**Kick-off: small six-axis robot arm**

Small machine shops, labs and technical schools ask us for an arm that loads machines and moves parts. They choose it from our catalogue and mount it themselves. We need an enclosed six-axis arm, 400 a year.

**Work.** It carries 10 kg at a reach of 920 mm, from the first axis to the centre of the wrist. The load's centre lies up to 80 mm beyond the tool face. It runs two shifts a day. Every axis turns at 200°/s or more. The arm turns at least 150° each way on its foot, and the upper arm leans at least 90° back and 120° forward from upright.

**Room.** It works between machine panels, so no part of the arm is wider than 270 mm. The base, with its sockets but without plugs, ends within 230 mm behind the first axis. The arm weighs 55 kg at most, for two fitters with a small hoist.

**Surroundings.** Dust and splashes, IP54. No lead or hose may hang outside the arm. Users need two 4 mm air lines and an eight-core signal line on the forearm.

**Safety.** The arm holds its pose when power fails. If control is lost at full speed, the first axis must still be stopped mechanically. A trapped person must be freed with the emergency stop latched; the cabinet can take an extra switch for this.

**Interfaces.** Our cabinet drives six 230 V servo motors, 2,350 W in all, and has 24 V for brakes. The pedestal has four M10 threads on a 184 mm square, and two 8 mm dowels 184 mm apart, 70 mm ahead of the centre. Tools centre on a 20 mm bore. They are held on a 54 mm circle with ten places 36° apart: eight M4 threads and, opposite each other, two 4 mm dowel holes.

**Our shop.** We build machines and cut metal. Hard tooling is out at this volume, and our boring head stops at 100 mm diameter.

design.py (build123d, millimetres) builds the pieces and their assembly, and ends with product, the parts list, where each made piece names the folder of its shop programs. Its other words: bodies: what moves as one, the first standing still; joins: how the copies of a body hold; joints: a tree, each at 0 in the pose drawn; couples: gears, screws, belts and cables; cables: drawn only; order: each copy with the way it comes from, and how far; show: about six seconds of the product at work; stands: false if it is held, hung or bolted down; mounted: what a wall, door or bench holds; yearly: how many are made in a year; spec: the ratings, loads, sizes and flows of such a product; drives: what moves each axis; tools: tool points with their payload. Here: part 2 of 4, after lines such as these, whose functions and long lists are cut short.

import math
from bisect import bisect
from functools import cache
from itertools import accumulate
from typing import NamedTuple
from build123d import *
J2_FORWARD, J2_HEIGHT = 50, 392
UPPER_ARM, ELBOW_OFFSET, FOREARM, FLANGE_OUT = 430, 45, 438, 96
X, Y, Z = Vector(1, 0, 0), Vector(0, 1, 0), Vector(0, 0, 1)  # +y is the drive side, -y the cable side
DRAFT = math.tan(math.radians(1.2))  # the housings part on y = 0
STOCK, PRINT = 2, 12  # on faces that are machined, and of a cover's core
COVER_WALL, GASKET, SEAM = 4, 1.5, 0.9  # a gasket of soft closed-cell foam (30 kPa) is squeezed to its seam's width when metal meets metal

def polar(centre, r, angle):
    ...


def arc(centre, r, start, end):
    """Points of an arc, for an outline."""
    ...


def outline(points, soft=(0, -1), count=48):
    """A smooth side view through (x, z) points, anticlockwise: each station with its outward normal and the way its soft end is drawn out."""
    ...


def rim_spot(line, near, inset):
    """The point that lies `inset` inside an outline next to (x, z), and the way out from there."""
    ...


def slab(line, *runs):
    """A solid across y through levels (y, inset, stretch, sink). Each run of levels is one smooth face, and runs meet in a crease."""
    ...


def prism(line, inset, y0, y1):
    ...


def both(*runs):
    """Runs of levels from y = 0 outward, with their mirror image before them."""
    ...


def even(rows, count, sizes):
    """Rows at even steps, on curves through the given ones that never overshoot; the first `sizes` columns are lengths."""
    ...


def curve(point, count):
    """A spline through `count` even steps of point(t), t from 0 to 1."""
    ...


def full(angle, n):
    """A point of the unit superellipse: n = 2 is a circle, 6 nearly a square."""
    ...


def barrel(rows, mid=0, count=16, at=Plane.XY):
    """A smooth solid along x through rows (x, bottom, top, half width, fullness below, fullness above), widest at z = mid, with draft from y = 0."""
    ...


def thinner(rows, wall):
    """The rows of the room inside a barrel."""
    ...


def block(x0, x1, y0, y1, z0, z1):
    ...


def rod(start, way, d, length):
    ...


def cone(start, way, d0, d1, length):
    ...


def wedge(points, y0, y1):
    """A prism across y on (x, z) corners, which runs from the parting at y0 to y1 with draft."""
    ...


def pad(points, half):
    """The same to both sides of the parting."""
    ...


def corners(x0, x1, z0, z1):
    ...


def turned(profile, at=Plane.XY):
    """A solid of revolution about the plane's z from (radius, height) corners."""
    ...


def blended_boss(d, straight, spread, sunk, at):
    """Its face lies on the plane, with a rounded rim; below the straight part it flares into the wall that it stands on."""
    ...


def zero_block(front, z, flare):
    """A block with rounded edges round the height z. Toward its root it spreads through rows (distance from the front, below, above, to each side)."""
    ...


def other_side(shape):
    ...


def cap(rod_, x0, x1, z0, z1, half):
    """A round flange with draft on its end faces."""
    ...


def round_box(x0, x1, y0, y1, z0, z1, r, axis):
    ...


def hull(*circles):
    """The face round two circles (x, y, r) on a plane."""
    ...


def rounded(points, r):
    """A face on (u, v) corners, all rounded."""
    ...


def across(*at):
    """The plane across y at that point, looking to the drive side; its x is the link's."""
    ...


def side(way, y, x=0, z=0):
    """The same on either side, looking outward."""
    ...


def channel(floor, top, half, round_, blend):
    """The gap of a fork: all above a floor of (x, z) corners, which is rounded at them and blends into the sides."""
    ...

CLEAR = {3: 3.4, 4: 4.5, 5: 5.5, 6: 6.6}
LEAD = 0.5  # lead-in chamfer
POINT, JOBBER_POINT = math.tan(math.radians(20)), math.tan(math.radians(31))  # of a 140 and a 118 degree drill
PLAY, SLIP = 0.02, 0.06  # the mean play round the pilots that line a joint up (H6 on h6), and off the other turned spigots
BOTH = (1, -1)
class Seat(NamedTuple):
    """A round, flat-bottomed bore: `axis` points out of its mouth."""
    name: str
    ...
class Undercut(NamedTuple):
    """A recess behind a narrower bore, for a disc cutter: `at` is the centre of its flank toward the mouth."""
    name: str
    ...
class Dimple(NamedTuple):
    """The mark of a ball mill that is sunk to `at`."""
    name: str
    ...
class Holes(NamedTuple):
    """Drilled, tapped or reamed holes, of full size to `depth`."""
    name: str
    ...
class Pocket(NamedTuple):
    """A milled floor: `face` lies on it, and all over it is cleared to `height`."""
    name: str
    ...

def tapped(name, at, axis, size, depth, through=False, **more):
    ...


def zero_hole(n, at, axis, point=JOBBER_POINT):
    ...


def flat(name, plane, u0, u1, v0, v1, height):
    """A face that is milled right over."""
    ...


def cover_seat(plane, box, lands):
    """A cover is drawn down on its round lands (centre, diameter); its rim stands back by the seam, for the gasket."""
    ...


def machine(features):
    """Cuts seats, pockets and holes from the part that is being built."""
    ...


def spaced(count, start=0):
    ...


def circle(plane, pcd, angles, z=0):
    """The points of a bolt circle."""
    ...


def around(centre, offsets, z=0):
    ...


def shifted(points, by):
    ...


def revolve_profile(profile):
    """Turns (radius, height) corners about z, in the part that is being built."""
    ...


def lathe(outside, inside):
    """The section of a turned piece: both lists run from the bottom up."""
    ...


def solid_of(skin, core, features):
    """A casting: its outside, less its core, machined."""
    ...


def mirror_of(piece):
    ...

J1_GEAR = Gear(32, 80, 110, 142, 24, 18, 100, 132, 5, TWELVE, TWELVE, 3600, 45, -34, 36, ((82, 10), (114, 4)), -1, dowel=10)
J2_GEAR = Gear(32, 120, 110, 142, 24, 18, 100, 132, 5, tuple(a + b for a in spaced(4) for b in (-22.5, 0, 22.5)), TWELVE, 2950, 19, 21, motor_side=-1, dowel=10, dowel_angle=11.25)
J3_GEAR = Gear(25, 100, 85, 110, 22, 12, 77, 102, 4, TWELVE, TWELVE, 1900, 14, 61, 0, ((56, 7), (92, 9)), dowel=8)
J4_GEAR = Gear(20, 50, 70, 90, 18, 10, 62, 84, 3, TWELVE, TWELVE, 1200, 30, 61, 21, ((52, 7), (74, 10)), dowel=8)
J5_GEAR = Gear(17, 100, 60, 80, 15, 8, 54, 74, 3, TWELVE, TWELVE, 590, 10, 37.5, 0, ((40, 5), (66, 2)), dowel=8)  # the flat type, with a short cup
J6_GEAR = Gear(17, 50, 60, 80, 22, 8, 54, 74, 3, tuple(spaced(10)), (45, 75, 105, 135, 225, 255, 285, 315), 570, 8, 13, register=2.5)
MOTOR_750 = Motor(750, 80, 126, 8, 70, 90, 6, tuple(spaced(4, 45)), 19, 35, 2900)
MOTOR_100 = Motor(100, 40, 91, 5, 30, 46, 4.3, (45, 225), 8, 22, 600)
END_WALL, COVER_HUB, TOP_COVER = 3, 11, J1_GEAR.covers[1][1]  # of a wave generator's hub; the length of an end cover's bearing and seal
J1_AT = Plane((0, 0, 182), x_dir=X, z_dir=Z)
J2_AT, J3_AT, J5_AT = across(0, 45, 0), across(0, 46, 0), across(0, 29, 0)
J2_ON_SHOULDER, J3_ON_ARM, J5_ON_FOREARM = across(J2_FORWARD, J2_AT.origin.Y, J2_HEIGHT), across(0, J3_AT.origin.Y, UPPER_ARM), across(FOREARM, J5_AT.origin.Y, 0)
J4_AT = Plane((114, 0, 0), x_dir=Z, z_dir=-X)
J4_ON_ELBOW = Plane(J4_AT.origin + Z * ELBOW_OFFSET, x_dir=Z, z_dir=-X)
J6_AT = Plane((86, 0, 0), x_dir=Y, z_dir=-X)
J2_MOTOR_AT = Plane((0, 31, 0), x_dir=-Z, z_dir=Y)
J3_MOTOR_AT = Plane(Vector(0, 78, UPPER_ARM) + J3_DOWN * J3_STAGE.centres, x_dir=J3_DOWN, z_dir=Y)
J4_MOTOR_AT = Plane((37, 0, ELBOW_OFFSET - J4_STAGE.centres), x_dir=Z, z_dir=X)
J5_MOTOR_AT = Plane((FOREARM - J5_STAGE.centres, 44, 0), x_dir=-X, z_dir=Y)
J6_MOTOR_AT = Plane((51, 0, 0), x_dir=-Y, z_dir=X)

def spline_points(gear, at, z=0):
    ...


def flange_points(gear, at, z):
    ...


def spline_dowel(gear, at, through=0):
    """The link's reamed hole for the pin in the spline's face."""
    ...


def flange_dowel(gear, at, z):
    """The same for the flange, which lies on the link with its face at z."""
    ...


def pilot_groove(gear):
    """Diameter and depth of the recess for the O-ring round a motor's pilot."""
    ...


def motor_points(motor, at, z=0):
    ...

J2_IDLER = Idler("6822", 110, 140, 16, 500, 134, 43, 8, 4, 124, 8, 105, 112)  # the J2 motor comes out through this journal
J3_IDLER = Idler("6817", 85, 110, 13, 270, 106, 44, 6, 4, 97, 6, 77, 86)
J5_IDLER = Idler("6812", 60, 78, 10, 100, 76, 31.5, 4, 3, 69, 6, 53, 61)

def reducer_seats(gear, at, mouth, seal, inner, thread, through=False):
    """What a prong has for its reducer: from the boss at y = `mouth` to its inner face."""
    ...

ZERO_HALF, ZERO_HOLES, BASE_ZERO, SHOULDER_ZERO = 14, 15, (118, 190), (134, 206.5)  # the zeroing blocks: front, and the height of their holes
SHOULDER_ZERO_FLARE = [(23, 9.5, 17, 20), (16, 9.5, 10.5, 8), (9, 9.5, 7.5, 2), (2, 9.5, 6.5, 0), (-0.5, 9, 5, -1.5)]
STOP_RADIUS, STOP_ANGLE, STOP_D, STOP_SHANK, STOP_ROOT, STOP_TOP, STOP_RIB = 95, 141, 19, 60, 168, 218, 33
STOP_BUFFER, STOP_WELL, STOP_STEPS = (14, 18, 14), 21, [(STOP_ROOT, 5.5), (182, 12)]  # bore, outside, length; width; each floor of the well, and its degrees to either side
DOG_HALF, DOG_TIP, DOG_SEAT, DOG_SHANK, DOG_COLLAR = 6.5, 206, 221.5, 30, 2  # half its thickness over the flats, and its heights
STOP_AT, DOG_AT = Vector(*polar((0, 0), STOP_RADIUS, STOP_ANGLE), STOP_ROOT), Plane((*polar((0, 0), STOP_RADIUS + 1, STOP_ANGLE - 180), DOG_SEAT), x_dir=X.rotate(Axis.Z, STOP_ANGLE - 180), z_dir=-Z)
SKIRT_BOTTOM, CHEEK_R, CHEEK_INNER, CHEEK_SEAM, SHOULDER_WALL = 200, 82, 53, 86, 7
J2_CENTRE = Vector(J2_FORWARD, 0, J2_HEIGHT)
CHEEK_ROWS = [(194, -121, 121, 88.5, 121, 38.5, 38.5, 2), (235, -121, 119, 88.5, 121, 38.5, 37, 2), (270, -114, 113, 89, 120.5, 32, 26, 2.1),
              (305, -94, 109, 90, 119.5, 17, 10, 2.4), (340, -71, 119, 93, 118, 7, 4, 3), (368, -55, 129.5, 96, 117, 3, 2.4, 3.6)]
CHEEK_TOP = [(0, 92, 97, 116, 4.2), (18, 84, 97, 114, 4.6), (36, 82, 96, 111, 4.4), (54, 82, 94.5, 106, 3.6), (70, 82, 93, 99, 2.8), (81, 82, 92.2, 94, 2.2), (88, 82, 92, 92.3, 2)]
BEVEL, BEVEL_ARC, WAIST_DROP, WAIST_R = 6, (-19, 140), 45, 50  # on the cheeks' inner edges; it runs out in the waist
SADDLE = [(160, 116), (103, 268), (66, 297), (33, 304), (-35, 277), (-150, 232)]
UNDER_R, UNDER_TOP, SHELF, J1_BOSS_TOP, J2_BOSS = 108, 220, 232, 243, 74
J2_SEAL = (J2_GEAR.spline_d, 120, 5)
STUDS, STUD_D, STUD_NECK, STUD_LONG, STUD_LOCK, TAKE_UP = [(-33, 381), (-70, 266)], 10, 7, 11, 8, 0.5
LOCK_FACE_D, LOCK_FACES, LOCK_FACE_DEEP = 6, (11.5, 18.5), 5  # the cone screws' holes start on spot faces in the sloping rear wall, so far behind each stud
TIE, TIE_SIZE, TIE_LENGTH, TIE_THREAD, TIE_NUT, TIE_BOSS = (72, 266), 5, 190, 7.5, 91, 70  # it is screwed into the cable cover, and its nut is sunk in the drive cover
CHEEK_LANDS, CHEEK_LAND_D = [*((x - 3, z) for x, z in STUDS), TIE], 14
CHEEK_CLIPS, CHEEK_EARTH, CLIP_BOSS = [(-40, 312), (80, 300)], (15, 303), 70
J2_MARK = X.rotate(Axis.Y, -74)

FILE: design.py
@cache
def cheeks(wall=0):
    """The shoulder with both its covers, before the fork is cut."""
    edge, rows = math.radians(47), [(z, rear + wall * (1 + (z > 280) / 5), front - wall, crease - 0.6 * wall, crown - wall, *rest, 0) for z, rear, front, crease, crown, *rest in CHEEK_ROWS]
    for angle, back, crease, crown, n in CHEEK_TOP:
        c, s = polar((0, 0), 1, angle)
        rows.append((J2_HEIGHT + (CHEEK_R - wall) * s, J2_FORWARD - (back - wall) * c, J2_FORWARD + (CHEEK_R - wall) * c, crease - 0.6 * wall, crown - wall * (1 - 0.4 * s ** 4), 2.4 * c, 2.4 * c, n, 2.4 * s))

    def section(z, rear, front, crease, crown, rear_fall, front_fall, n, drop):
        def band(x, fall):
            return curve(lambda t: Vector(x + fall * (1 - math.cos(a := edge * (2 * t - 1))) / (1 - math.cos(edge)), crease * (s := math.sin(a) / math.sin(edge)), z - drop * s * s), 8)

        def crowned(t):
            (c0, s0), (c, s), a, b = full(edge, n), full(edge + (math.pi - 2 * edge) * t, n), rear + rear_fall, front - front_fall
            return Vector((a + b) / 2 + (b - a) / 2 * c / c0, crease + (crown - crease) * (s - s0) / (1 - s0), z - drop)
        return Wire([band(front, -front_fall), cheek := curve(crowned, 14), band(rear, rear_fall), other_side(cheek)])
    rows = even(rows, 26, 3)
    rows[-1] = [rows[-1][0] - 1.9, *rows[-1][1:-1], 0]
    return Solid.make_loft([section(*row) for row in rows])


def cheek_bevel():
    (first, last), r, hub = BEVEL_ARC, CHEEK_R - 1 - BEVEL, Axis(J2_CENTRE, -Y)
    flank = Face(Wire.make_polygon([J2_CENTRE + Vector(r + x, CHEEK_INNER + y, 0) for x, y in ((-2, -2), (14, -2), (14, 14))]))
    front, down, out = flank.rotate(hub, first), -Z.rotate(Axis.Y, -first), X.rotate(Axis.Y, -first)
    waist = Axis(J2_CENTRE + down * WAIST_DROP + out * (CHEEK_R + WAIST_R), -Y)
    return Solid.revolve(front, last - first, hub).fuse(Solid.extrude(front, down * WAIST_DROP), Solid.revolve(front.translate(down * WAIST_DROP), 60, waist),
                                                        Solid.extrude(flank.rotate(hub, last), Z.rotate(Axis.Y, -last) * 70))


@cache
def shoulder_skin():
    half, bevel = CHEEK_SEAM + STOCK, cheek_bevel()
    body = (cheeks() & pad(corners(-200, 200, SKIRT_BOTTOM - STOCK - DRAFT * half, 500), half)) - (channel(SADDLE, 500, CHEEK_INNER, 20, 14) + bevel + other_side(bevel))
    return body + zero_block(*SHOULDER_ZERO, SHOULDER_ZERO_FLARE)


@cache
def shoulder_core():
    """The room inside and the hollow under the skirt; the domes past the seams are its prints."""
    wall = CHEEK_INNER + SHOULDER_WALL
    room = (cheeks(SHOULDER_WALL) & pad(corners(-200, 200, SHELF, 500), 130)) - channel([(x - SHOULDER_WALL * (x > 100), z - SHOULDER_WALL - 1) for x, z in SADDLE], 500, wall, 14, 20)
    room -= [cone((0, 0, SHELF - 2), Z, 162, 148, J1_BOSS_TOP - SHELF + 2), rod(J2_CENTRE - Y * J2_BOSS, Y, 2 * CHEEK_R - 7, 2 * J2_BOSS)]
    room -= [rod((x, way * (wall - 22), z), Y * way, 22, CHEEK_SEAM + STOCK - wall + 22) for x, z in CHEEK_LANDS[:2] for way in BOTH]
    room -= [round_box(TIE[0] - 9, TIE[0] + 30, way * TIE_BOSS, way * (CHEEK_SEAM + STOCK), TIE[1] - 9, TIE[1] + 9, 8, Axis.Y) for way in BOTH]
    room -= [rod(p, -X, 11, 30) for p in stud_locks()]
    room -= [rod((x, 4 - wall, z), -Y, 13, CLIP_BOSS + 4 - wall) for x, z in (*CHEEK_CLIPS, CHEEK_EARTH)]
    bores = [rod(J2_CENTRE + Y * way * (CHEEK_INNER - 6), Y * way, d - 2 * STOCK, J2_BOSS - CHEEK_INNER + 10) for way, d in ((1, J2_GEAR.spline_d + 2), (-1, J2_IDLER.outside))]
    room -= DOG_AT * Solid.extrude(hull((0, 0, STOP_RIB / 2), (15, 0, STOP_RIB / 2 + 2)), -Z * (DOG_SHANK + 0.5))
    return room + bores + turned([(0, 170), (UNDER_R, 170), (UNDER_R, UNDER_TOP), (14, UNDER_TOP), (14, J1_BOSS_TOP + 5), (0, J1_BOSS_TOP + 5)])


J1_SLEEVE = (34, 30, 44, 10)  # outside, bore, and its flange's diameter and thickness


def shoulder_features():
    face, (outside, bore, flange, thick) = J1_AT.origin.Z + J1_GEAR.length, J1_SLEEVE
    return [
        flat("skirt", Plane((0, 0, SKIRT_BOTTOM), x_dir=X, z_dir=-Z), -145, 145, -100, 100, 8),
        Seat("J1 pilot", Z * UNDER_TOP, -Z, J1_GEAR.flange_d + PLAY, face - UNDER_TOP),
        Seat("J1 cover room", Z * face, -Z, J1_GEAR.spline_d + 6, TOP_COVER + 0.1, 0, fit=False),
        Seat("sleeve flange", Z * (face + TOP_COVER + 0.1), -Z, flange, thick - 0.1),
        Seat("cable way", Z * (face + TOP_COVER + thick), -Z, outside, J1_BOSS_TOP - face - TOP_COVER - thick + 1, 0, fit=False),
        tapped("J1 reducer", flange_points(J1_GEAR, J1_AT, J1_GEAR.length), -Z, 5, 13),
        flange_dowel(J1_GEAR, J1_AT, J1_GEAR.length),
        Seat("stop dog's collar", DOG_AT.origin - Z * (DOG_SEAT - UNDER_TOP), -Z, STOP_WELL + 1, DOG_SEAT - UNDER_TOP, 0, fit=False),
        Holes("stop dog", [DOG_AT.origin], -Z, STOP_D, DOG_SHANK + 0.6, "reamed", over=DOG_SEAT - UNDER_TOP),
        *(flat("cover seat", side(way, CHEEK_SEAM, 0, J2_HEIGHT), -150, 150, -210, 210, 8) for way in BOTH),
        *reducer_seats(J2_GEAR, J2_ON_SHOULDER, J2_BOSS, J2_SEAL, CHEEK_INNER, 10),
        *J2_IDLER.housing(J2_CENTRE, J2_BOSS, CHEEK_INNER),
        *(Holes("studs", [Vector(x, way * CHEEK_SEAM, z) for x, z in STUDS], Y * way, STUD_D + 0.2, STUD_LONG + 5, through=False) for way in BOTH),
        *(Holes("tie rod", [Vector(TIE[0], way * CHEEK_SEAM, TIE[1])], Y * way, CLEAR[TIE_SIZE], CHEEK_SEAM - TIE_BOSS + 0.1) for way in BOTH),
        tapped("cable clips and earth", [Vector(x, -CLIP_BOSS, z) for x, z in (*CHEEK_CLIPS, CHEEK_EARTH)], -Y, 4, 8),
        *(Seat("lock seat", p - X * (behind + LOCK_FACE_DEEP), -X, LOCK_FACE_D, LOCK_FACE_DEEP, 0, fit=False) for p, behind in zip(stud_locks(), 2 * LOCK_FACES)),
        *(tapped("stud locks", shifted(stud_locks()[k::len(STUDS)], -X * behind), -X, 5, behind - 1, True) for k, behind in enumerate(LOCK_FACES)),
        tapped("zeroing block", [Vector(SHOULDER_ZERO[0], y * ZERO_HOLES / 2, SHOULDER_ZERO[1]) for y in BOTH], X, 4, 7),
        zero_hole(2, J2_CENTRE + J2_MARK * (CHEEK_R - 1 - BEVEL / 2) + Y * (CHEEK_INNER + BEVEL / 2), J2_MARK - Y),
    ]


def stud_locks():
    return [Vector(x, way * (CHEEK_SEAM - STUD_LOCK), z) for way in BOTH for x, z in STUDS]


@cache
def make_shoulder():
    return solid_of(shoulder_skin(), shoulder_core(), shoulder_features())


@cache
def cheek_cover_skin():
    start = CHEEK_SEAM - STOCK
    return cheeks() & wedge(corners(-200, 200, SKIRT_BOTTOM, 500), start, start + 45)


@cache
def cheek_cover_core():
    """The room over its shelf, and the hollow under it."""
    start = CHEEK_SEAM - STOCK - PRINT
    room = (cheeks(COVER_WALL) & wedge(corners(-200, 200, SHELF - 2.3, 500), start, start + 60)) - [cone((x, start + PRINT, z), Y, 21, 24, 45) for x, z in CHEEK_LANDS]
    return room + (rod((0, 0, 188), Z, 2 * UNDER_R, UNDER_TOP - 186) & block(-200, 200, start + 6, 200, 0, 300)) + block(-30, 30, start, start + 8, 205, 245)


def cheek_cover_features(way):
    """As they lie on the drive side."""
    land = Vector(TIE[0], CHEEK_SEAM, TIE[1])
    tie = ([Holes("tie rod", [land], -Y, CLEAR[TIE_SIZE], TIE_NUT - CHEEK_SEAM), Seat("tie nut", land + Y * (TIE_NUT - CHEEK_SEAM + 15), Y, 14, 15, 0, fit=False)] if way > 0
           else [tapped("tie rod", [land], -Y, TIE_SIZE, TIE_THREAD)])
    return [*cover_seat(Plane((0, CHEEK_SEAM, J2_HEIGHT), x_dir=X, z_dir=-Y), (-150, 150, -210, 110), [(Vector(x, CHEEK_SEAM, z), CHEEK_LAND_D) for x, z in CHEEK_LANDS]),
            tapped("studs", [Vector(x, CHEEK_SEAM, z) for x, z in STUDS], -Y, 4, 6.2), *tie]


@cache
def make_cheek_cover(way):
    cover = solid_of(cheek_cover_skin(), cheek_cover_core(), cheek_cover_features(way))
    return cover if way > 0 else mirror_of(cover)


# ---------------------------------------------------------------- upper arm, in its own frame
HUB_R, HUB_HALF, PRONG_R, PRONG_INNER, ARM_SEAM, ARM_WALL, ARM_RIM = 73, 51, 66, 52, 86, 6, 8
J3_CENTRE = Z * UPPER_ARM
NECK = outline([*arc((0, 0), HUB_R, 175, 365), (62, 38), (42, 77), (28, 116), (21, 154), (15, 194), (9, 240), (11, 290), (8, 325), (-35, 345), (-76, 325), (-84, 290), (-89, 245), (-96, 195), (-96, 146), (-88, 77), (-80, 38)], count=64)
NECK_LEVELS = [(0, 4.5), (10, 4), (20, 2), (30, 0.3), (38, 0.5), (46, 2.5)], [(46, 2.5), (49.5, 5), (HUB_HALF, 10)]  # y, and how far the outline is set in: a shallow channel runs round it
NECK_ROOM = [(0, 10.5), (10, 10), (20, 8.3), (30, 6.8), (38, 7), (HUB_HALF - ARM_WALL, 8.5)]  # the same for its core, which follows the channel, so that the wall is even
LOBE = outline([*arc((0, UPPER_ARM), PRONG_R, -18, 165), (-72, 400), (-83, 336), (-89, 282), *arc((-41, 244), 50, 182, 345), (14.5, 280), (22, 311), (37, 352), (53.5, 385)], soft=(-0.2, -1))
LOBE_ROOT, LOBE_WIDEST, LOBE_CREASE, LOBE_FACE = 46, 58, 103, 114
CROTCH = [(130, 200), (3, 301), (-50, 301), (-140, 268)]
NOTCH_W, NOTCH_FLOOR, NOTCH_LAND = 8, 91, 5.6
NOTCHES = [rim_spot(LOBE, near, 5.5) for near in ((54, 383), (22, 311), (9, 246), (-50, 194), (-90, 243), (-83, 336), (-69, 414), (15, 492))]
WEB, HUB_INNER, J3_BOSS, J3_SEAL = J2_MOTOR_AT.origin.Y, 34, 72, (J3_GEAR.spline_d, 94, 5)
J3_PLATE_THICK, J3_PLATE_SCREWS, SLIDE = 5, [(s, way * t) for s, t in ((-41, 13), (41, 6)) for way in BOTH], 2.5  # in the motor's frame
TUNNEL, PRONG_CLIP, PRONG_EARTH, PRONG_CLIP_BOSS = (72, 66), (-32, 327), (-5, 308), 66
BREAK, BREAK_EARS = (-48, 294), [(-22, 0), (22, 0)]  # the connector between the two harnesses stands on a rib in the cable prong


def j3_plate_outline(grow=0):
    """In the motor's frame."""
    with BuildSketch() as sketch:
        with Locations((-18, 0)):
            RectangleRounded(66 + 2 * grow, 68 + grow, 8)
        with Locations((14, 0)):
            SlotOverall(74 + 2 * grow, 68 + grow)
    return sketch.sketch.face()


@cache
def arm_skin():
    top = ARM_SEAM + STOCK
    lobe = slab(LOBE, [(LOBE_ROOT, 12, 100), (LOBE_ROOT + 4, 8, 58), (LOBE_WIDEST - 4, 4, 30), (LOBE_WIDEST, 0, 14)], [(LOBE_WIDEST, 0, 14), (63, 0.15, 7), (70, 0.3, 2.5), (78, 0.5, 0.5), (top, 0.75, -0.1)])
    return slab(NECK, *both(*NECK_LEVELS)) + lobe + other_side(lobe) - channel(CROTCH, 520, PRONG_INNER, 30, 8)


@cache
def arm_core():
    """The rooms in neck and prongs, joined through the J3 motor's tunnel."""
    inner, motor = PRONG_INNER + ARM_WALL, J3_MOTOR_AT
    neck = slab(NECK, *both(NECK_ROOM)) - [cone(Y * (WEB - STOCK), Y, 142, 170, 20), cone(-Y * HUB_INNER, -Y, 150, 170, 20)]
    prong = prism(LOBE, ARM_RIM + 0.7, inner, ARM_SEAM + 20)
    prong -= rod(J3_CENTRE, Y, 2 * PRONG_R - 4, J3_BOSS)
    drive = prong - motor * block(-52, 80, -70, 70, -30, STOCK)
    idle = other_side(prong) - [rod((x, -PRONG_INNER, z), -Y, 13, PRONG_CLIP_BOSS - PRONG_INNER) for x, z in (PRONG_CLIP, PRONG_EARTH)]
    idle -= round_box(-100, BREAK[0] + BREAK_EARS[1][0] + 6, -PRONG_INNER, -PRONG_CLIP_BOSS, BREAK[1] - 6, BREAK[1] + 6, 5, Axis.Y)
    tunnel = [motor * round_box(-TUNNEL[0] / 2, TUNNEL[0] / 2, -TUNNEL[1] / 2, TUNNEL[1] / 2, -40, 6, 8, Axis.Z), motor * round_box(-22, 48, -29, 29, -152, -116, 12, Axis.Z)]
    bores = [rod(J3_CENTRE + Y * way * (PRONG_INNER - 6), Y * way, d - 2 * STOCK, J3_BOSS - PRONG_INNER + 10) for way, d in ((1, J3_GEAR.spline_d + 2), (-1, J3_IDLER.outside))]
    return (neck + tunnel) - channel([(x, z - ARM_WALL) for x, z in CROTCH], 520, inner, 30, 2) + drive + idle + bores + rod(-Y * (HUB_INNER - 4), -Y, J2_IDLER.opening - 2 * STOCK, 45)

def arm_features():
    spline, pad_y = J2_AT.origin.Y, J3_MOTOR_AT.origin.Y
    return [
        *(flat("cover seat", side(way, ARM_SEAM, 0, 345), -110, 90, -175, 175, 8) for way in BOTH),
        Seat("J2 spline pilot", Y * HUB_HALF, Y, J2_GEAR.spline_d + PLAY, HUB_HALF - spline),
        Seat("J2 motor pilot", Y * spline, Y, MOTOR_750.pilot, spline - WEB + STOCK + 1),
        Holes("J2 spline", spline_points(J2_GEAR, J2_AT), Y, CLEAR[5], spline - WEB),
        spline_dowel(J2_GEAR, J2_AT),
        *reducer_seats(J3_GEAR, J3_ON_ARM, J3_BOSS, J3_SEAL, PRONG_INNER, 9.5),
        Pocket("J3 motor ledge", J3_MOTOR_AT * j3_plate_outline(SLIDE), Y, ARM_SEAM - pad_y + 1),
        tapped("J3 motor plate", [J3_MOTOR_AT.from_local_coords(p) for p in J3_PLATE_SCREWS], Y, 4, 8),
        *J2_IDLER.seats(HUB_HALF, HUB_INNER),
        Seat("J2 motor face", Y * (WEB - STOCK), -Y, J2_IDLER.opening - 1, STOCK, 0, fit=False),
        Seat("J2 motor O-ring", Y * WEB, -Y, *pilot_groove(J2_GEAR), 0, fit=False),
        tapped("J2 motor", motor_points(MOTOR_750, J2_MOTOR_AT), -Y, 5, 9),
        *J3_IDLER.housing(J3_CENTRE, J3_BOSS, PRONG_INNER),
        tapped("clip, earth and connector", [Vector(x, -PRONG_CLIP_BOSS, z) for x, z, *_ in (PRONG_CLIP, PRONG_EARTH, *around(BREAK, BREAK_EARS))], -Y, 4, 8),
        zero_hole(2, J2_MARK * (CHEEK_R + 6) + Y * HUB_HALF, Y, POINT),
        zero_hole(3, J3_CENTRE + Vector(0, LOBE_WIDEST + 3, PRONG_R), Z),
        *(tapped("cover", [p + Y * way * ARM_SEAM for p, _ in NOTCHES], Y * way, 3, 8) for way in BOTH),
    ]


@cache
def make_upper_arm():
    return solid_of(arm_skin(), arm_core(), arm_features())


@cache
def arm_cover_skin():
    return slab(LOBE, [(ARM_SEAM - STOCK, 0.67), (LOBE_CREASE, 1.1, 0, 10)], [(LOBE_CREASE, 1.1, 0, 10), (109, 12, -3, 5), (LOBE_FACE, 26, -12)])


@cache
def arm_cover_core():
    start, wall = ARM_SEAM - STOCK, COVER_WALL
    room = slab(LOBE, [(start - PRINT, wall + 0.4), (LOBE_CREASE - 2.5, wall + 1.1, 0, 10)], [(LOBE_CREASE - 2.5, wall + 1.1, 0, 10), (109 - wall, 14, -3, 5), (LOBE_FACE - wall, 27, -12)])
    return room - [cone(p + Y * start, Y, 14.5, 16, 35) for p, _ in NOTCHES]


def notch(floor, out, axis):
    """It takes a screw's head, and is open to the cover's edge."""
    return Pocket("notch", Plane(floor, x_dir=out, z_dir=axis) * hull((0, 0, NOTCH_W / 2), (11, 0, NOTCH_W / 2)), axis, 25)


def arm_cover_features():
    screws = [p + Y * ARM_SEAM for p, _ in NOTCHES]
    return [*cover_seat(Plane((0, ARM_SEAM, 345), x_dir=X, z_dir=-Y), (-110, 90, -175, 175), [(p, NOTCH_LAND) for p in screws]), Holes("screws", screws, -Y, CLEAR[3], NOTCH_FLOOR - ARM_SEAM),
            *(notch(p + Y * NOTCH_FLOOR, out, Y) for p, out in NOTCHES)]


@cache
def make_arm_cover(way):
    return solid_of(arm_cover_skin(), arm_cover_core(), arm_cover_features()) if way > 0 else mirror_of(make_arm_cover(1))


# ---------------------------------------------------------------- elbow, in its own frame
ELBOW_REAR, ELBOW_FRONT, ELBOW_WALL, ELBOW_SIDE, ELBOW_BOSS_R = -58, 108, 6, 50.5, 56
ELBOW_ROWS = [(ELBOW_REAR - STOCK, -57, 90, 49, 5, 2.2), (-40, -60, 94, 49.8, 6, 2.1), (0, -61, 95, 50, 6, 2), (45, -60.5, 95, 50, 6, 2), (64, -56, 95, 50, 5, 2), (75, -43, 95, 50, 4.4, 2),
              (82, -19, 95, 50, 3.4, 2), (88, -8.5, 95, 50, 2.7, 2), (97, -5.3, 95, 50, 2.35, 2), (ELBOW_FRONT + 2 * STOCK, -5, 95, 50, 2, 2)]
ELBOW_COVER_ROWS = [(-86, -40, 72, 36, 4, 2.5), (-80, -49, 82, 44, 4.5, 2.3), (-72, -54, 87, 47, 5, 2.2), (ELBOW_REAR + STOCK, -57.4, 90.5, 49.2, 5, 2.2)]
TOP_PADS, TOP_PAD_D, TOP_PAD_Z = (-33, 40, 96), 18, 99
SIDE_BOSS, SIDE_BOSS_D = Vector(91, -50, 14), 18
DIMPLE_D, DIMPLE_FLOOR = 12, 78
ELBOW_INNER, J4_WALL, J4_RING, J4_SEAL = 38, 7, 12, (J4_GEAR.spline_d, J4_GEAR.flange_d, 7)
ELBOW_SCREWS = [Vector(ELBOW_REAR, way * y, z) for y, z in ((41, -15), (27, 74)) for way in BOTH]
ELBOW_COVER_FLOOR = -66
ELBOW_NOTCHES = [(Vector(ELBOW_COVER_FLOOR, p.Y, p.Z), Vector(0, p.Y, max(p.Z - ELBOW_OFFSET, 0)).normalized()) for p in ELBOW_SCREWS]
J4_PLATE_THICK, J4_PLATE_HALF, J4_GATE, J4_PLATE_SCREWS = 6, 33, 24.5, [(s, way * 28.5) for s in (38, 56) for way in BOTH]  # in the motor's frame; the pulley goes in through the gate with the belt on it
J4_LEDGE = J4_MOTOR_AT.offset(J4_PLATE_THICK)
ELBOW_EARTH = Vector(J4_LEDGE.origin.X, J4_PLATE_SCREWS[1][1], 57)


def j4_plate_outline():
    """In the motor's frame: two ears reach up beside the cable sleeve."""
    half, gate, top = J4_PLATE_HALF, J4_GATE - 3, 64
    face = Face(Wire.make_polygon([(-30, -half), (top, -half), (top, -gate), (33, -gate), (33, gate), (top, gate), (top, half), (-30, half)]))
    face = face.fillet_2d(10, [v for v in face.vertices() if v.X < 0])
    return face.fillet_2d(3, [v for v in face.vertices() if v.X > 0])


@cache
def elbow_skin():
    body = barrel(ELBOW_ROWS, ELBOW_OFFSET, 22) & pad(corners(ELBOW_REAR - STOCK - 0.01, ELBOW_FRONT + STOCK + 1, -99, 120), 60).translate(X * 0.5)
    hubs = [cone(Y * way * 25, Y * way, 2 * ELBOW_BOSS_R + 2, 2 * ELBOW_BOSS_R - 2, ELBOW_SIDE + STOCK - 25) for way in BOTH]
    pads = [cap(blended_boss(TOP_PAD_D, 3, 5, 8, Plane((x, 0, TOP_PAD_Z + 0.2))), x - 20, x + 20, 80, TOP_PAD_Z + 0.1, 16) for x in TOP_PADS]
    return body + hubs + pads + blended_boss(SIDE_BOSS_D, 4, 4, 24, Plane(SIDE_BOSS, z_dir=-Y))


@cache
def elbow_core():
    face, flange, axis = J4_LEDGE.origin.X, J4_AT.origin.X - J4_GEAR.length, Z * ELBOW_OFFSET
    rows = thinner(ELBOW_ROWS[:6], ELBOW_WALL)
    room = barrel([(ELBOW_REAR - 25, *rows[0][1:]), *rows[:4], (62, -50, 89, 44, 5, 2), (71, -38, 89, 44, 4.4, 2), (flange - J4_RING + 1, -27, 89, 44, 3.8, 2)], ELBOW_OFFSET, 16)
    room -= [cone(Y * way * ELBOW_INNER, Y * way, 106, 116, 12) for way in BOTH]
    room -= rod(Y * (ELBOW_INNER - STOCK), Y, J3_IDLER.opening - 2, STOCK + 1)
    gate = J4_LEDGE * Solid.extrude(hull((-SLIDE, 0, J4_GATE), (120, 0, J4_GATE)).translate(-Z * 5), Z * 20)
    room -= [block(face - STOCK, face + J4_WALL, -60, 60, -70, 64) - gate, *(rod(p - X * STOCK, X, 12, 18) for p in ELBOW_SCREWS)]
    bores = [rod(axis + X * (flange - J4_RING), X, J4_GEAR.covers[1][0] + 2, 20), rod(axis + X * (flange + STOCK), X, J4_GEAR.flange_d - 2 * STOCK, 50)]
    return room + bores + rod(-Y * (ELBOW_INNER - 4), -Y, J3_IDLER.opening - 2 * STOCK, 40) + rod(Y * (ELBOW_INNER - 4), Y, J3_GEAR.covers[0][0] - 2, J3_AT.origin.Y - ELBOW_INNER + 3)


def elbow_features():
    spline, flange, motor = J3_AT.origin.Y, J4_AT.origin.X - J4_GEAR.length, J4_LEDGE
    behind = Plane(motor.origin, x_dir=Z, z_dir=-X)
    return [
        *(Seat("hub face", Y * way * (ELBOW_SIDE + STOCK), Y * way, 2 * ELBOW_BOSS_R + 2, STOCK, 0, fit=False) for way in BOTH),
        Seat("J3 spline pilot", Y * ELBOW_SIDE, Y, J3_GEAR.spline_d + PLAY, ELBOW_SIDE - spline),
        Seat("J3 cover room", Y * spline, Y, J3_GEAR.covers[0][0] + 2, spline - ELBOW_INNER + STOCK + 1, 0, fit=False),
        Holes("J3 spline", spline_points(J3_GEAR, J3_AT), Y, CLEAR[4], spline - ELBOW_INNER),
        spline_dowel(J3_GEAR, J3_AT),
        *J3_IDLER.seats(ELBOW_SIDE, ELBOW_INNER - 3.6, False),
        Seat("J3 screw face", Y * (ELBOW_INNER - STOCK), -Y, J3_IDLER.opening - 0.5, STOCK, 0, over=4, fit=False),
        flat("front", Plane((ELBOW_FRONT, 0, ELBOW_OFFSET), x_dir=Z, z_dir=X), -60, 60, -60, 60, 8),
        Seat("J4 pilot", Vector(ELBOW_FRONT, 0, ELBOW_OFFSET), X, J4_GEAR.flange_d + PLAY, ELBOW_FRONT - flange),
        tapped("J4 reducer", flange_points(J4_GEAR, J4_ON_ELBOW, J4_GEAR.length), X, 3, 7),
        flange_dowel(J4_GEAR, J4_ON_ELBOW, J4_GEAR.length),
        Dimple("dimple", Vector(DIMPLE_FLOOR, 0, motor.origin.Z), X, DIMPLE_D),
        flat("cover seat", Plane((ELBOW_REAR, 0, 0), x_dir=Z, z_dir=-X), -70, 105, -60, 60, 8),
        Pocket("J4 motor ledge", behind * rounded(corners(-30 - SLIDE, 83, -J4_PLATE_HALF - 0.5, J4_PLATE_HALF + 0.5), 10), -X, STOCK + 1),
        tapped("cover", ELBOW_SCREWS, -X, 3, 9),
        tapped("J4 motor plate", [*(motor.from_local_coords(p) for p in J4_PLATE_SCREWS), ELBOW_EARTH], -X, 4, J4_WALL + 0.1, True),
        zero_hole(3, Z * ELBOW_OFFSET + (slant := Y.rotate(Axis.X, 40)) * ELBOW_ROWS[2][3], slant),
        zero_hole(4, Vector(ELBOW_FRONT - 12, ELBOW_ROWS[-1][3], ELBOW_OFFSET), Y, POINT),
        tapped("top pads", [Vector(x, 0, TOP_PAD_Z) for x in TOP_PADS], Z, 4, 5, over=0.5),
    ]


@cache
def make_elbow():
    return solid_of(elbow_skin(), elbow_core(), elbow_features())


@cache
def elbow_cover_skin():
    return barrel(ELBOW_COVER_ROWS, ELBOW_OFFSET, 7)


@cache
def elbow_cover_core():
    rows, rear = thinner(ELBOW_COVER_ROWS, COVER_WALL), ELBOW_COVER_ROWS[0][0]
    room = barrel([(rear + COVER_WALL, -38, 70, 34, 4, 2.5), (-78, -45.5, 78, 40.5, 4.5, 2.3), *rows[2:], (rows[-1][0] + PRINT, *rows[-1][1:])], ELBOW_OFFSET, 9)
    return room - [cone(Vector(rows[-1][0], p.Y, p.Z) + out * 4, -X, 21, 23, 35) for p, out in ELBOW_NOTCHES]


def elbow_cover_features():
    return [*cover_seat(Plane((ELBOW_REAR, 0, 0), x_dir=Z, z_dir=X), (-70, 105, -60, 60), [(p, NOTCH_LAND + 1) for p in ELBOW_SCREWS]), Holes("screws", ELBOW_SCREWS, X, CLEAR[3], ELBOW_REAR - ELBOW_COVER_FLOOR),
            *(notch(p, out, -X) for p, out in ELBOW_NOTCHES)]


@cache
def make_elbow_cover():
    return solid_of(elbow_cover_skin(), elbow_cover_core(), elbow_cover_features())


# ---------------------------------------------------------------- forearm tube, along z from the reducer's face
TUBE_D, TUBE_GAP, FORE_ROOT = 98, 2, 186
TUBE_WALL, TUBE_BORE, SPIGOT = 12, 69, (90, 3)
ROOT_SCREWS, ROOT_DOWEL = [(y, z) for y in (-31, 31) for z in (-25, 25)], (0, 39.5)
J4_SLEEVE = (20, 17, 28, 2)
TUBE_AT = Plane(J4_AT.origin, x_dir=Y, z_dir=X)
TUBE_END = FORE_ROOT - J4_AT.origin.X


def tube_profile():
    rear, r, (spigot, high), pilot = ELBOW_FRONT + TUBE_GAP - J4_AT.origin.X, TUBE_D / 2, SPIGOT, (J4_GEAR.spline_d + PLAY) / 2
    top, spigot, hole = TUBE_END + high - 0.3, (spigot - SLIP) / 2, J4_SLEEVE[0] / 2
    room, deep = J4_GEAR.covers[0][0] / 2 + 0.5, J4_GEAR.covers[0][1] + 0.5
    return ([(r - 1, rear), (r, rear + 1), (r, TUBE_END), (spigot, TUBE_END), (spigot, top - LEAD), (spigot - LEAD, top)],
            [(pilot + LEAD, rear), (pilot, rear + LEAD), (pilot, 0), (room, 0), (room, deep), (hole, deep), (hole, TUBE_WALL - LEAD), (hole + LEAD, TUBE_WALL), (TUBE_BORE / 2, TUBE_WALL), (TUBE_BORE / 2, top)])


def tube_holes():
    top = TUBE_END + SPIGOT[1] - 0.3
    return [Holes("J4 spline", circle(Plane.XY, J4_GEAR.spline_pcd, J4_GEAR.spline_holes), -Z, CLEAR[3], TUBE_WALL), spline_dowel(J4_GEAR, Plane((0, 0, 0), x_dir=Y, z_dir=-Z)),
            tapped("forearm", [Vector(y, z, top) for y, z in ROOT_SCREWS], Z, 5, 11), Holes("forearm dowel", [Vector(*ROOT_DOWEL, top)], Z, 4, 4, "reamed", False),
            zero_hole(4, X * (TUBE_D / 2) + Z * 6, X)]


@cache
def make_forearm_tube():
    with BuildPart() as part:
        revolve_profile(lathe(*tube_profile()))
        machine(tube_holes())
    return part.part


def sleeve_profile(sleeve, length):
    """Its flange stands on z = 0, and the pipe hangs below."""
    (r, bore, flange), thick = (d / 2 for d in sleeve[:3]), sleeve[3]
    return [(r - LEAD, -length), (r, LEAD - length), (r, 0), (flange, 0), (flange, thick)], [(bore + LEAD, -length), (bore, LEAD - length), (bore, thick - 1), (bore + 1, thick)]


BOND = 0.06  # room for the retaining compound round a sleeve
SLEEVES = {"J1 sleeve": ((*J1_SLEEVE[:2], J1_SLEEVE[2] - BOND, J1_SLEEVE[3]), 84), "J4 sleeve": ((J4_SLEEVE[0] - BOND, *J4_SLEEVE[1:]), 90)}


@cache
def make_sleeve(name):
    with BuildPart() as part:
        revolve_profile(lathe(*sleeve_profile(*SLEEVES[name])))
    return part.part


# ---------------------------------------------------------------- forearm, on the J4 axis
FORK_R, FORK_INNER, FORK_CROTCH, FORE_SEAM, FORE_CREASE, FORE_FACE = 44.5, 37, 352, 52, 59, 71.5
J5_CENTRE, J5_SWING = X * FOREARM, 130
FORE_LINE = outline([*arc((FOREARM, 0), FORK_R, -100, 100), (395, 40), (350, 39), (300, 42.5), *arc((240, 0), 48, 80, 280), (300, -42.5), (350, -39), (395, -40)], soft=(-1, 0), count=56)
ROOT_ROWS = [(FORE_ROOT - 2 * STOCK, -49, 49, 49, 2, 2), (205, -48, 48, 49, 2.4, 2.4), (240, -44, 44, 47, 4, 4)]
RECESS_X, RECESS, RECESS_FLOOR = 385, (20, 18), 61
FURROW, FURROW_R, FURROW_DEEP = ((205, 27), (430, 19)), 4, 0.8  # along each edge of the cover's face, from (x, z) to (x, z)
FORE_WALL, FORE_SIDE, ROOT_WALL, WRIST_SEAL = 5, 44, 210, (J5_GEAR.spline_d, 65, 4)
J5_PLATE_THICK, J5_PLATE_SCREWS, FORE_DOWEL_X, FORE_CLIP = 4, [(s, t) for s in (-34, 34) for t in (-8, 8)], 203, (362, -3)
FORE_LANDS, PULLEY_ROOM = [(RECESS_X, 17), (FORE_DOWEL_X, 8)], 68.3  # the wide land under the one screw holds the cover's far end down
BELT_ROOM = (20, 11, 21, 67)  # milled beside the screw's well, where the J5 belt's teeth run past: half length, from and to in z, and its floor
NOSE_R, NOSE_START, NOSE_END, ACCESS_D = 43, 46, 73, 10
NOSE_GAP, NOSE_BACKING = 1.7, 4  # the room that the cast prongs leave round the wrist's cast nose, and the wall behind that room
ROOT_WAY, ROOT_BORE, FORE_EARTH = 46, 40, (FORE_CLIP[0], 20)  # the grommet's seat, which opens under the covers, and the cored way behind it
USER_PORTS, PORT_SEAT = [Vector(240, y, 47) for y in (0, 16, 32)], 15  # two air unions and the I/O socket, on top, past J4
GROMMET, SLIT = 8, 0.6  # thickness of the rubber that holds the harness in each link, and the slit by which it goes over the leads
GROMMET_OVER, GROMMET_GRIP = 0.6, 0.9  # it is cut so much over its bore's radius, and its holes to this share of what they grip
ROOT_GROMMET = ROOT_WALL + STOCK - GROMMET - 1


def j5_plate_outline(grow=0):
    """In the motor's frame."""
    return rounded(corners(-42 - grow, 42 + grow, -24 - grow / 2, 24 + grow / 2), 7)


def nose_sweep():
    """The room that the wrist's nose takes out of the prongs toward the ends of its swing; ring and flange pass between them, and the crotch stays whole."""
    start, end, half, swing = NOSE_START - NOSE_GAP - 0.2, NOSE_END + 2, NOSE_R + NOSE_GAP, J5_SWING + 1
    face = Face(Wire.make_polygon([J5_CENTRE + Vector(0, y, z) for y, z in corners(-half, half, start + 0.2, end)]))
    way = X.rotate(Axis.Y, -swing)
    upper = Solid.revolve(face, swing - 90, Axis(J5_CENTRE, -Y)) + (rod(J5_CENTRE + way * start, way, 2 * half + 4, end - start) & block(300, 500, -half, half, -20, 120))
    return [upper, upper.mirror(Plane.XY)]


@cache
def forearm_skin():
    body = slab(FORE_LINE, *both([(0, -0.7), (FORE_SEAM + STOCK, 0.65)])) + (barrel(ROOT_ROWS, count=6) & pad(corners(FORE_ROOT - STOCK - 1.2, 300, -70, 70), 60))
    return body - round_box(FORK_CROTCH, 520, -FORK_INNER, FORK_INNER, -60, 60, 4, Axis.Z) - nose_sweep()


@cache
def forearm_core():
    motor, wall, backing = J5_MOTOR_AT, FORK_CROTCH - FORE_WALL - 1, NOSE_R + NOSE_GAP + NOSE_BACKING
    room, top = prism(FORE_LINE, FORE_WALL, -FORE_SEAM - 20, FORE_SEAM + 20), FORE_SEAM + STOCK
    room -= [block(wall, 520, -FORE_SIDE, FORE_SIDE, -60, 60), block(150, ROOT_WALL + STOCK, -top, top, -60, 60), motor * block(-60, 47, -60, 60, -7, STOCK)]
    room -= [rod(J5_CENTRE - Y * top, Y, 2 * FORK_R + 4, 2 * top), *(block(FOREARM - 68, FOREARM - 10, -backing, backing, way * 14, way * 60) for way in BOTH)]
    room -= [rod((RECESS_X, -top, 0), Y, 17, 2 * top), *(rod((x, -FORE_SIDE + 2, z), -Y, 12, 5) for x, z in (FORE_CLIP, FORE_EARTH))]
    bores = [rod(J5_CENTRE + Y * way * (FORK_INNER - 5), Y * way, d - 2 * STOCK, top - FORK_INNER + 8) for way, d in ((1, J5_GEAR.spline_d + 2), (-1, J5_IDLER.outside))]
    return room + bores + motor * round_box(-25, 29, -23, 23, -10, 5, 4, Axis.Z) + rod(X * (FORE_ROOT - 25), X, ROOT_BORE, 54)


def forearm_features():
    root, motor = X * FORE_ROOT, J5_MOTOR_AT
    return [
        *(flat("cover seat", side(way, FORE_SEAM), 180, 500, -58, 58, 8) for way in BOTH),
        *reducer_seats(J5_GEAR, J5_ON_FOREARM, FORE_SEAM, WRIST_SEAL, FORK_INNER, FORE_SIDE - FORK_INNER + 0.1, True),
        Pocket("J5 motor ledge", motor * j5_plate_outline(SLIDE), Y, FORE_SEAM - FORE_SIDE + 1),
        tapped("J5 motor plate", [motor.from_local_coords(p) for p in J5_PLATE_SCREWS], Y, 3, 7.1, True),
        *J5_IDLER.housing(J5_CENTRE, FORE_SEAM, FORK_INNER),
        tapped("cable guide and earth", [Vector(x, -FORE_SIDE - 3, z) for x, z in (FORE_CLIP, FORE_EARTH)], -Y, 4, 5.2),
        *(Pocket("root screw face", side(way, 25.5) * rounded(corners(ROOT_WALL, ROOT_WALL + 12, -34.5, 34.5), 5), Y * way, FORE_SEAM - 25.5) for way in BOTH),
        *(tapped("cover", [Vector(RECESS_X, way * FORE_SEAM, 0)], Y * way, 4, 9) for way in BOTH),
        *(Holes("dowel", [Vector(FORE_DOWEL_X, way * FORE_SEAM, 0)], Y * way, 4, 6, "reamed", False) for way in BOTH),
        flat("root", Plane(root, x_dir=Z, z_dir=-X), -60, 60, -60, 60, 8),
        Seat("tube pilot", root, -X, *SPIGOT),
        Undercut("grommet", X * ROOT_GROMMET, -X, ROOT_WAY, GROMMET + 2, ROOT_BORE),
        Holes("root dowel", [root + Vector(SPIGOT[1], *ROOT_DOWEL)], -X, 4 + PLAY, 4.5, "reamed", False),
        Holes("root screws", [root + Vector(SPIGOT[1], y, z) for y, z in ROOT_SCREWS], -X, CLEAR[5], ROOT_WALL - FORE_ROOT - SPIGOT[1]),
        Holes("driver access", [Vector(FORK_CROTCH, y, z) for y, z in ROOT_SCREWS], X, ACCESS_D, FORE_WALL + 1.1, over=2),
        *(Seat("port seat", p + Z * 2, Z, PORT_SEAT, 2, 0, fit=False) for p in USER_PORTS),
        tapped("user ports", USER_PORTS, Z, 8, FORE_WALL, True, fine=True),
        zero_hole(5, J5_CENTRE + Vector(0, FORK_INNER + 3.5, FORK_R), Z, POINT),
    ]


@cache
def make_forearm():
    return solid_of(forearm_skin(), forearm_core(), forearm_features())


def well(grow, y0, y1):
    """The recess for the cover's screw."""
    long, high = RECESS
    return Solid.make_loft([across(RECESS_X, y, 0) * rounded(corners(-long / 2 - g, long / 2 + g, -high / 2 - g, high / 2 + g), 5 + g).outer_wire() for y, g in ((y0, grow - 1.5), (y1, grow + 0.3))])


def furrow(way):
    """It runs out in the cover's rear slope, and tapers off toward the wrist."""
    start, end = (Vector(x, FORE_FACE + FURROW_R - FURROW_DEEP, way * z) for x, z in FURROW)
    long = (end - start).length
    return turned([(0, 0), (FURROW_R, 0), (FURROW_R, long - 30), (FURROW_R - FURROW_DEEP - 0.3, long), (0, long)], Plane(start, x_dir=Y, z_dir=end - start))


@cache
def forearm_cover_skin():
    dome = slab(FORE_LINE, [(FORE_SEAM - STOCK, 0.55), (FORE_CREASE, 0.8, 0, 4)], [(FORE_CREASE, 0.8, 0, 4), (66.5, 7, -8, 2), (FORE_FACE, 17, -22)])
    return dome - [well(0, RECESS_FLOOR, FORE_FACE + 2), *(furrow(way) for way in BOTH)]


@cache
def forearm_cover_core():
    start, wall = FORE_SEAM - STOCK, COVER_WALL
    room = slab(FORE_LINE, [(start - PRINT, wall + 0.3), (FORE_CREASE - 2, wall + 0.8, -2, 4)], [(FORE_CREASE - 2, wall + 0.8, -2, 4), (66.5 - wall + 0.5, 9, -9, 2), (FORE_FACE - wall, 18, -22)])
    return room - [well(wall, RECESS_FLOOR - wall, FORE_FACE), cone((RECESS_X, start, 0), Y, FORE_LANDS[0][1] + 1.5, FORE_LANDS[0][1] + 2, 8), cone((FORE_DOWEL_X - 3, start, 0), Y, 21, 22, 20)]


def forearm_cover_features():
    half, near, far, floor = BELT_ROOM
    return [*cover_seat(Plane((0, FORE_SEAM, 0), x_dir=X, z_dir=-Y), (180, 500, -58, 58), [(Vector(x, FORE_SEAM, 0), d) for x, d in FORE_LANDS]),
            *(Seat("pulley room", Vector(x, PULLEY_ROOM - 2, 0), -Y, d, 2, 0, fit=False) for x, d in ((FOREARM, 38), (J5_MOTOR_AT.origin.X, 44))),
            Seat("room for the reducer's screws", J5_CENTRE + Y * FORE_SEAM, -Y, J5_GEAR.flange_d + 1.5, 3.8, 0, fit=False),
            *(Pocket("belt room", across(RECESS_X, floor, 0) * rounded(corners(-half, half, way * near, way * far), 4.5), -Y, floor - FORE_SEAM) for way in BOTH),
            Holes("screw", [Vector(RECESS_X, FORE_SEAM, 0)], -Y, CLEAR[4], RECESS_FLOOR - FORE_SEAM), Holes("dowel", [Vector(FORE_DOWEL_X, FORE_SEAM, 0)], -Y, 4.1, 4.5, through=False)]


@cache
def make_forearm_cover():
    return solid_of(forearm_cover_skin(), forearm_cover_core(), forearm_cover_features())


# ---------------------------------------------------------------- wrist, on J5
WRIST_FLAT, UNDER_RECESS = 35.5, (17, 30, 1.5)
WRIST_ROWS = [(-49, -22, 22, 24, 3, 3), (-42, -30, 30, 32, 3.5, 3.5), (-25, -39, 39, 37.5, 4.5, 4.5), (0, -42.5, 42.5, 38, 5, 5), (25, -42.5, 42.5, 40, 4, 4), (46, -42.5, 42.5, 43.2, 2.5, 2.5), (58, -41, 41, 41, 2, 2)]
WRIST_INNER, WRIST_SEAT, NOSE_WAY = 23.5, 24, 56  # the seat of the J5 screws is milled
NOSE_D, NOSE_STEP = 83, 53
RING_D, FLANGE_D, FLANGE_THICK, FLANGE_RECESS, FLANGE_BORE = 68, 63, 12, (45, 2), (20, 5)
ADAPTER_THICK, ADAPTER_SPIGOT, RING_FLANGE, NOSE_SEAL, HEAD_DEEP, GREASE_D = 5, J6_GEAR.register - 0.5, 2.5, 3, 3.5, 16


@cache
def wrist_skin():
    body = barrel(WRIST_ROWS) - [block(-70, NOSE_START, way * WRIST_FLAT, way * 60, -60, 60) - wedge(corners(NOSE_START - 1, 99, -70, 70), 0, way * 61) for way in BOTH]
    nose = turned([(0, 50), (NOSE_R - 3, 50), (NOSE_R, 53), (NOSE_R, NOSE_END + 2 * STOCK), (0, NOSE_END + 2 * STOCK)], Plane.YZ)
    return (body + nose) & pad(corners(WRIST_ROWS[0][0] + 0.01, NOSE_END + STOCK + 1, -70, 70), 50)


@cache
def wrist_core():
    face = J6_MOTOR_AT.origin.X
    room = barrel([(-44, -19.5, 19.5, 21, 2.4, 2.4), (-38, -26.5, 26.5, 28, 3.3, 3.3), (-22, -35, 35, 33, 4.5, 4.5), (0, -37.5, 37.5, 33, 5, 5), (36, -35, 35, 33, 4, 4)], count=9) & block(-60, 60, -WRIST_INNER, WRIST_SEAT - 1.5, -60, 60)
    nose = turned([(0, 0), (NOSE_WAY / 2 - 1, 0), (NOSE_WAY / 2 - 1, 1), (NOSE_WAY / 2, 2), (NOSE_WAY / 2, face + STOCK), (J6_GEAR.flange_d / 2 - STOCK, face + STOCK), (J6_GEAR.flange_d / 2 - STOCK, 100), (0, 100)], Plane.YZ)
    return room + (nose - block(-10, 34, WRIST_SEAT - 1.5, 60, -60, 60)) + rod(-Y * (WRIST_INNER - 4), -Y, J5_IDLER.opening - 2 * STOCK, 36)


def wrist_features():
    spline, face, (x, d, deep) = J5_AT.origin.Y, J6_MOTOR_AT.origin.X, UNDER_RECESS
    return [
        Seat("J5 spline pilot", Y * WRIST_FLAT, Y, J5_GEAR.spline_d + PLAY, WRIST_FLAT - spline),
        Seat("J5 cover room", Y * spline, Y, J5_GEAR.covers[0][0] + 2, spline - WRIST_SEAT + STOCK, 0, fit=False),
        Holes("J5 spline", spline_points(J5_GEAR, J5_AT), Y, CLEAR[3], spline - WRIST_SEAT + STOCK),
        spline_dowel(J5_GEAR, J5_AT, spline - WRIST_SEAT + STOCK),
        *J5_IDLER.seats(WRIST_FLAT, WRIST_INNER),
        Seat("J5 screw face", Y * (WRIST_SEAT - STOCK), -Y, J5_IDLER.opening - 0.5, STOCK, 0, fit=False),
        flat("nose", Plane((NOSE_END, 0, 0), x_dir=Z, z_dir=X), -55, 55, -55, 55, 8),
        Pocket("round the nose", Plane.YZ.offset(NOSE_STEP) * Face(Wire.make_circle(NOSE_D / 2 + 24), [Wire.make_circle(NOSE_D / 2)]), X, NOSE_END - NOSE_STEP + 0.5),
        Seat("J6 pilot", X * NOSE_END, X, J6_GEAR.flange_d + PLAY, NOSE_END - face),
        tapped("J6 cartridge", flange_points(J6_GEAR, J6_AT, J6_AT.origin.X - face), X, 3, 10.5),
        Seat("under recess", Vector(x, 0, WRIST_ROWS[3][1] - 1), -Z, d, deep + 1, 0, fit=False),
        zero_hole(5, Vector(0, 25, 41), Z),
        zero_hole(6, Vector(NOSE_START, 0, WRIST_ROWS[5][2]), Z),  # in line with the flange's upper dowel hole
    ]


@cache
def make_wrist():
    return solid_of(wrist_skin(), wrist_core(), wrist_features())


# ---------------------------------------------------------------- tool end, each piece along z = the wrist's x
TOOL_AT = Plane((0, 0, 0), x_dir=Y, z_dir=X)
J6_FLANGE_FACE = J6_AT.origin.X - J6_GEAR.spline_length
FLANGE_BACK = FLANGE_OUT - FLANGE_THICK


def cartridge_holes(z, depth):
    return Holes("cartridge", flange_points(J6_GEAR, Plane.XY, z), Z, CLEAR[3], depth)

def adapter_profile():
    """Its spigot sits in the reducer's register without play, and is turned with the bore for the motor's pilot (0.02 of play): the shaft runs within 0.02 TIR."""
    r, spigot, hole, z0 = (J6_GEAR.flange_d - SLIP) / 2, J6_GEAR.spline_d / 2, MOTOR_100.pilot / 2, J6_MOTOR_AT.origin.X
    (groove, deep), z1, top = pilot_groove(J6_GEAR), z0 + ADAPTER_THICK, z0 + ADAPTER_THICK + ADAPTER_SPIGOT
    return [(r - LEAD, z0), (r, z0 + LEAD), (r, z1), (spigot, z1), (spigot, top - 0.3), (spigot - 0.3, top)], [(groove / 2, z0), (groove / 2, z0 + deep), (hole, z0 + deep), (hole, top)]


def adapter_holes():
    face = J6_MOTOR_AT.origin.X + ADAPTER_THICK
    return [cartridge_holes(face, ADAPTER_THICK), tapped("motor", motor_points(MOTOR_100, Plane.XY, face + ADAPTER_SPIGOT), Z, 4, ADAPTER_THICK + ADAPTER_SPIGOT + 0.1, True)]


@cache
def make_adapter():
    with BuildPart() as part:
        revolve_profile(lathe(*adapter_profile()))
        machine(adapter_holes())
    return part.part


def ring_profile():
    """It is clamped on the J6 reducer and carries the lip seal."""
    flange, r, bore, seal, z0, z1 = (J6_GEAR.flange_d - SLIP) / 2, RING_D / 2, J6_GEAR.spline_d / 2 + 0.5, WRIST_SEAL[1] / 2, J6_FLANGE_FACE, FLANGE_BACK - 0.5
    seat = z1 - WRIST_SEAL[2] - 0.5
    return [(flange, z0), (flange, z0 + RING_FLANGE), (r, z0 + RING_FLANGE), (r, z1 - 0.4), (r - 0.4, z1)], [(bore, z0), (bore, seat), (seal, seat), (seal, z1 - 0.3), (seal + 0.3, z1)]


def ring_holes():
    return [cartridge_holes(J6_FLANGE_FACE, RING_FLANGE)._replace(axis=-Z)]


@cache
def make_wrist_ring():
    with BuildPart() as part:
        revolve_profile(lathe(*ring_profile()))
        machine(ring_holes())
    return part.part


def flange_profile():
    """Its centre bore is the 20 H7 of ISO 9409-1."""
    r, pilot, face, (recess, deep), (bore, bore_deep) = FLANGE_D / 2, (J6_GEAR.spline_d + PLAY) / 2, J6_AT.origin.X, FLANGE_RECESS, FLANGE_BORE
    floor = FLANGE_OUT - deep
    return ([(r - LEAD, FLANGE_BACK), (r, FLANGE_BACK + LEAD), (r, FLANGE_OUT - 0.8), (r - 0.8, FLANGE_OUT)],
            [(pilot + LEAD, FLANGE_BACK), (pilot, FLANGE_BACK + LEAD), (pilot, face), (GREASE_D / 2, face), (GREASE_D / 2, floor - bore_deep), (bore / 2, floor - bore_deep), (bore / 2, floor - LEAD), (bore / 2 + LEAD, floor),
             (recess / 2, floor), (recess / 2, FLANGE_OUT - LEAD), (recess / 2 + LEAD, FLANGE_OUT)])


def flange_features():
    thick, between = FLANGE_OUT - J6_AT.origin.X, circle(Plane.XY, J6_GEAR.spline_pcd, spaced(10, 18), FLANGE_OUT)
    fixing = spline_points(J6_GEAR, Plane.XY, FLANGE_OUT)
    return [Holes("J6 spline", fixing, Z, CLEAR[3], thick), *(Seat("counterbore", p, Z, 6, HEAD_DEEP, 0, fit=False) for p in fixing),
            tapped("tool", [p for k, p in enumerate(between) if k % 5 != 2], Z, 4, 7), Holes("tool dowels", between[2::5], Z, 4, 6, "reamed", False)]


@cache
def make_tool_flange():
    with BuildPart() as part:
        revolve_profile(lathe(*flange_profile()))
        machine(flange_features())
    return part.part


def stud_profile():
    """It stands on the cover's land at z = 0."""
    r, neck, flank = STUD_D / 2, STUD_NECK / 2, STUD_LOCK - TAKE_UP
    return [(neck, 0), (neck, flank), (r, flank + r - neck), (r, STUD_LONG - LEAD), (r - LEAD, STUD_LONG)], [(0, 0), (0, STUD_LONG)]


def stud_holes():
    return [Holes("screw", [Z * STUD_LONG], Z, CLEAR[4], STUD_LONG)]


@cache
def make_stud():
    with BuildPart() as part:
        revolve_profile(lathe(*stud_profile()))
        machine(stud_holes())
    return part.part


# ---------------------------------------------------------------- the harness's bundles
# Each lead is fine-stranded 600 V ETFE cores, laid loose and greased in a 0.5 braid, so that it bears twisting.
# J1 to J3: four AWG 20 cores (1.5 across) and an AWG 24 brake pair (1.15), 4.5 laid up. J4 to J6: six AWG 22 cores (1.3), 3.9 laid up.
POWER_D, SIGNAL_D, EARTH_D = {1: 6, 2: 6, 3: 6, 4: 5, 5: 5, 6: 5}, 4, 3
USER_LINES = {"air 1": SIGNAL_D, "air 2": SIGNAL_D, "I/O": SIGNAL_D}


def power_bundle(first):
    """The leads for the motors from that one on, with their diameters."""
    return {**{f"power {n}": POWER_D[n] for n in range(first, 7)}, "earth": EARTH_D}


def signal_bundle(first):
    return {**{f"encoder {n}": SIGNAL_D for n in range(first, 7)}, **USER_LINES}


BUNDLES = {"signal": signal_bundle, "power": power_bundle}
FOREARM_BUNDLE = {**signal_bundle(5), **power_bundle(5)}  # through J4, on its axis
ELBOW_BUNDLE = {"power 4": POWER_D[4], "encoder 4": SIGNAL_D, **FOREARM_BUNDLE}  # the same through J3
J2_ROWS = [(power_bundle(2), Z, X), (signal_bundle(2), -X, Z)]  # each lies flat on a side of the J2 motor: that side, and the way along it
J2_RETURNS = [({"power 2": POWER_D[2]}, X, -Z * 18), ({"encoder 2": SIGNAL_D}, -X, -Z * 22)]  # J2's own leads turn in the hub and come out again: that side, and the place on it


def packed(bundle):
    """The diameter of a round bundle, and where each lead lies in it; of six and more, the last is the core."""
    ring = list(bundle)[:-1] if len(bundle) > 5 else list(bundle)
    radii = [bundle[name] / 2 for name in ring]
    steps = lambda r: [math.degrees(math.acos(((r - a) ** 2 + (r - b) ** 2 - (a + b) ** 2) / (2 * (r - a) * (r - b)))) for a, b in zip(radii, radii[1:] + radii[:1])]
    r = 2 * max(radii) + (sum(bundle.values()) / 2 - sum(radii) or 0.1)
    while sum(steps(r)) > 360:
        r += 0.05
    return round(2 * r), {**dict.fromkeys(bundle, (0, 0)), **{name: polar((0, 0), r - a, angle) for name, a, angle in zip(ring, radii, [0, *accumulate(steps(r))])}}


# ---------------------------------------------------------------- plates, gaskets and grommets, flat on z = 0
class Plate(NamedTuple):
    face: Face
    thick: float
    holes: tuple = ()  # drilled and tapped after cutting


def pierced(outline_, d, points, travel=0):
    """A face with holes, or with slots along x."""
    with BuildSketch() as sketch:
        add(outline_)
        with Locations(*(tuple(p)[:2] for p in points)):
            SlotCenterToCenter(2 * travel, d, mode=Mode.SUBTRACT) if travel else Circle(d / 2, mode=Mode.SUBTRACT)
    return sketch.sketch.face()


def motor_plate(outline_, thick, motor, centre, screw, slots, size, more=()):
    at = Plane((centre, 0, thick))
    face = pierced(pierced(outline_, motor.pilot + 0.3, [at.origin]), CLEAR[size], slots, SLIDE)
    return Plate(face, thick, (tapped("motor", motor_points(motor, at), Z, screw, thick + 0.1, True), *more))


BASE_CLIPS = [(0, -36), (0, 36)]
PANEL_THICK, BOTTOM_THICK, CAP_SHEET = 4, 2, 3
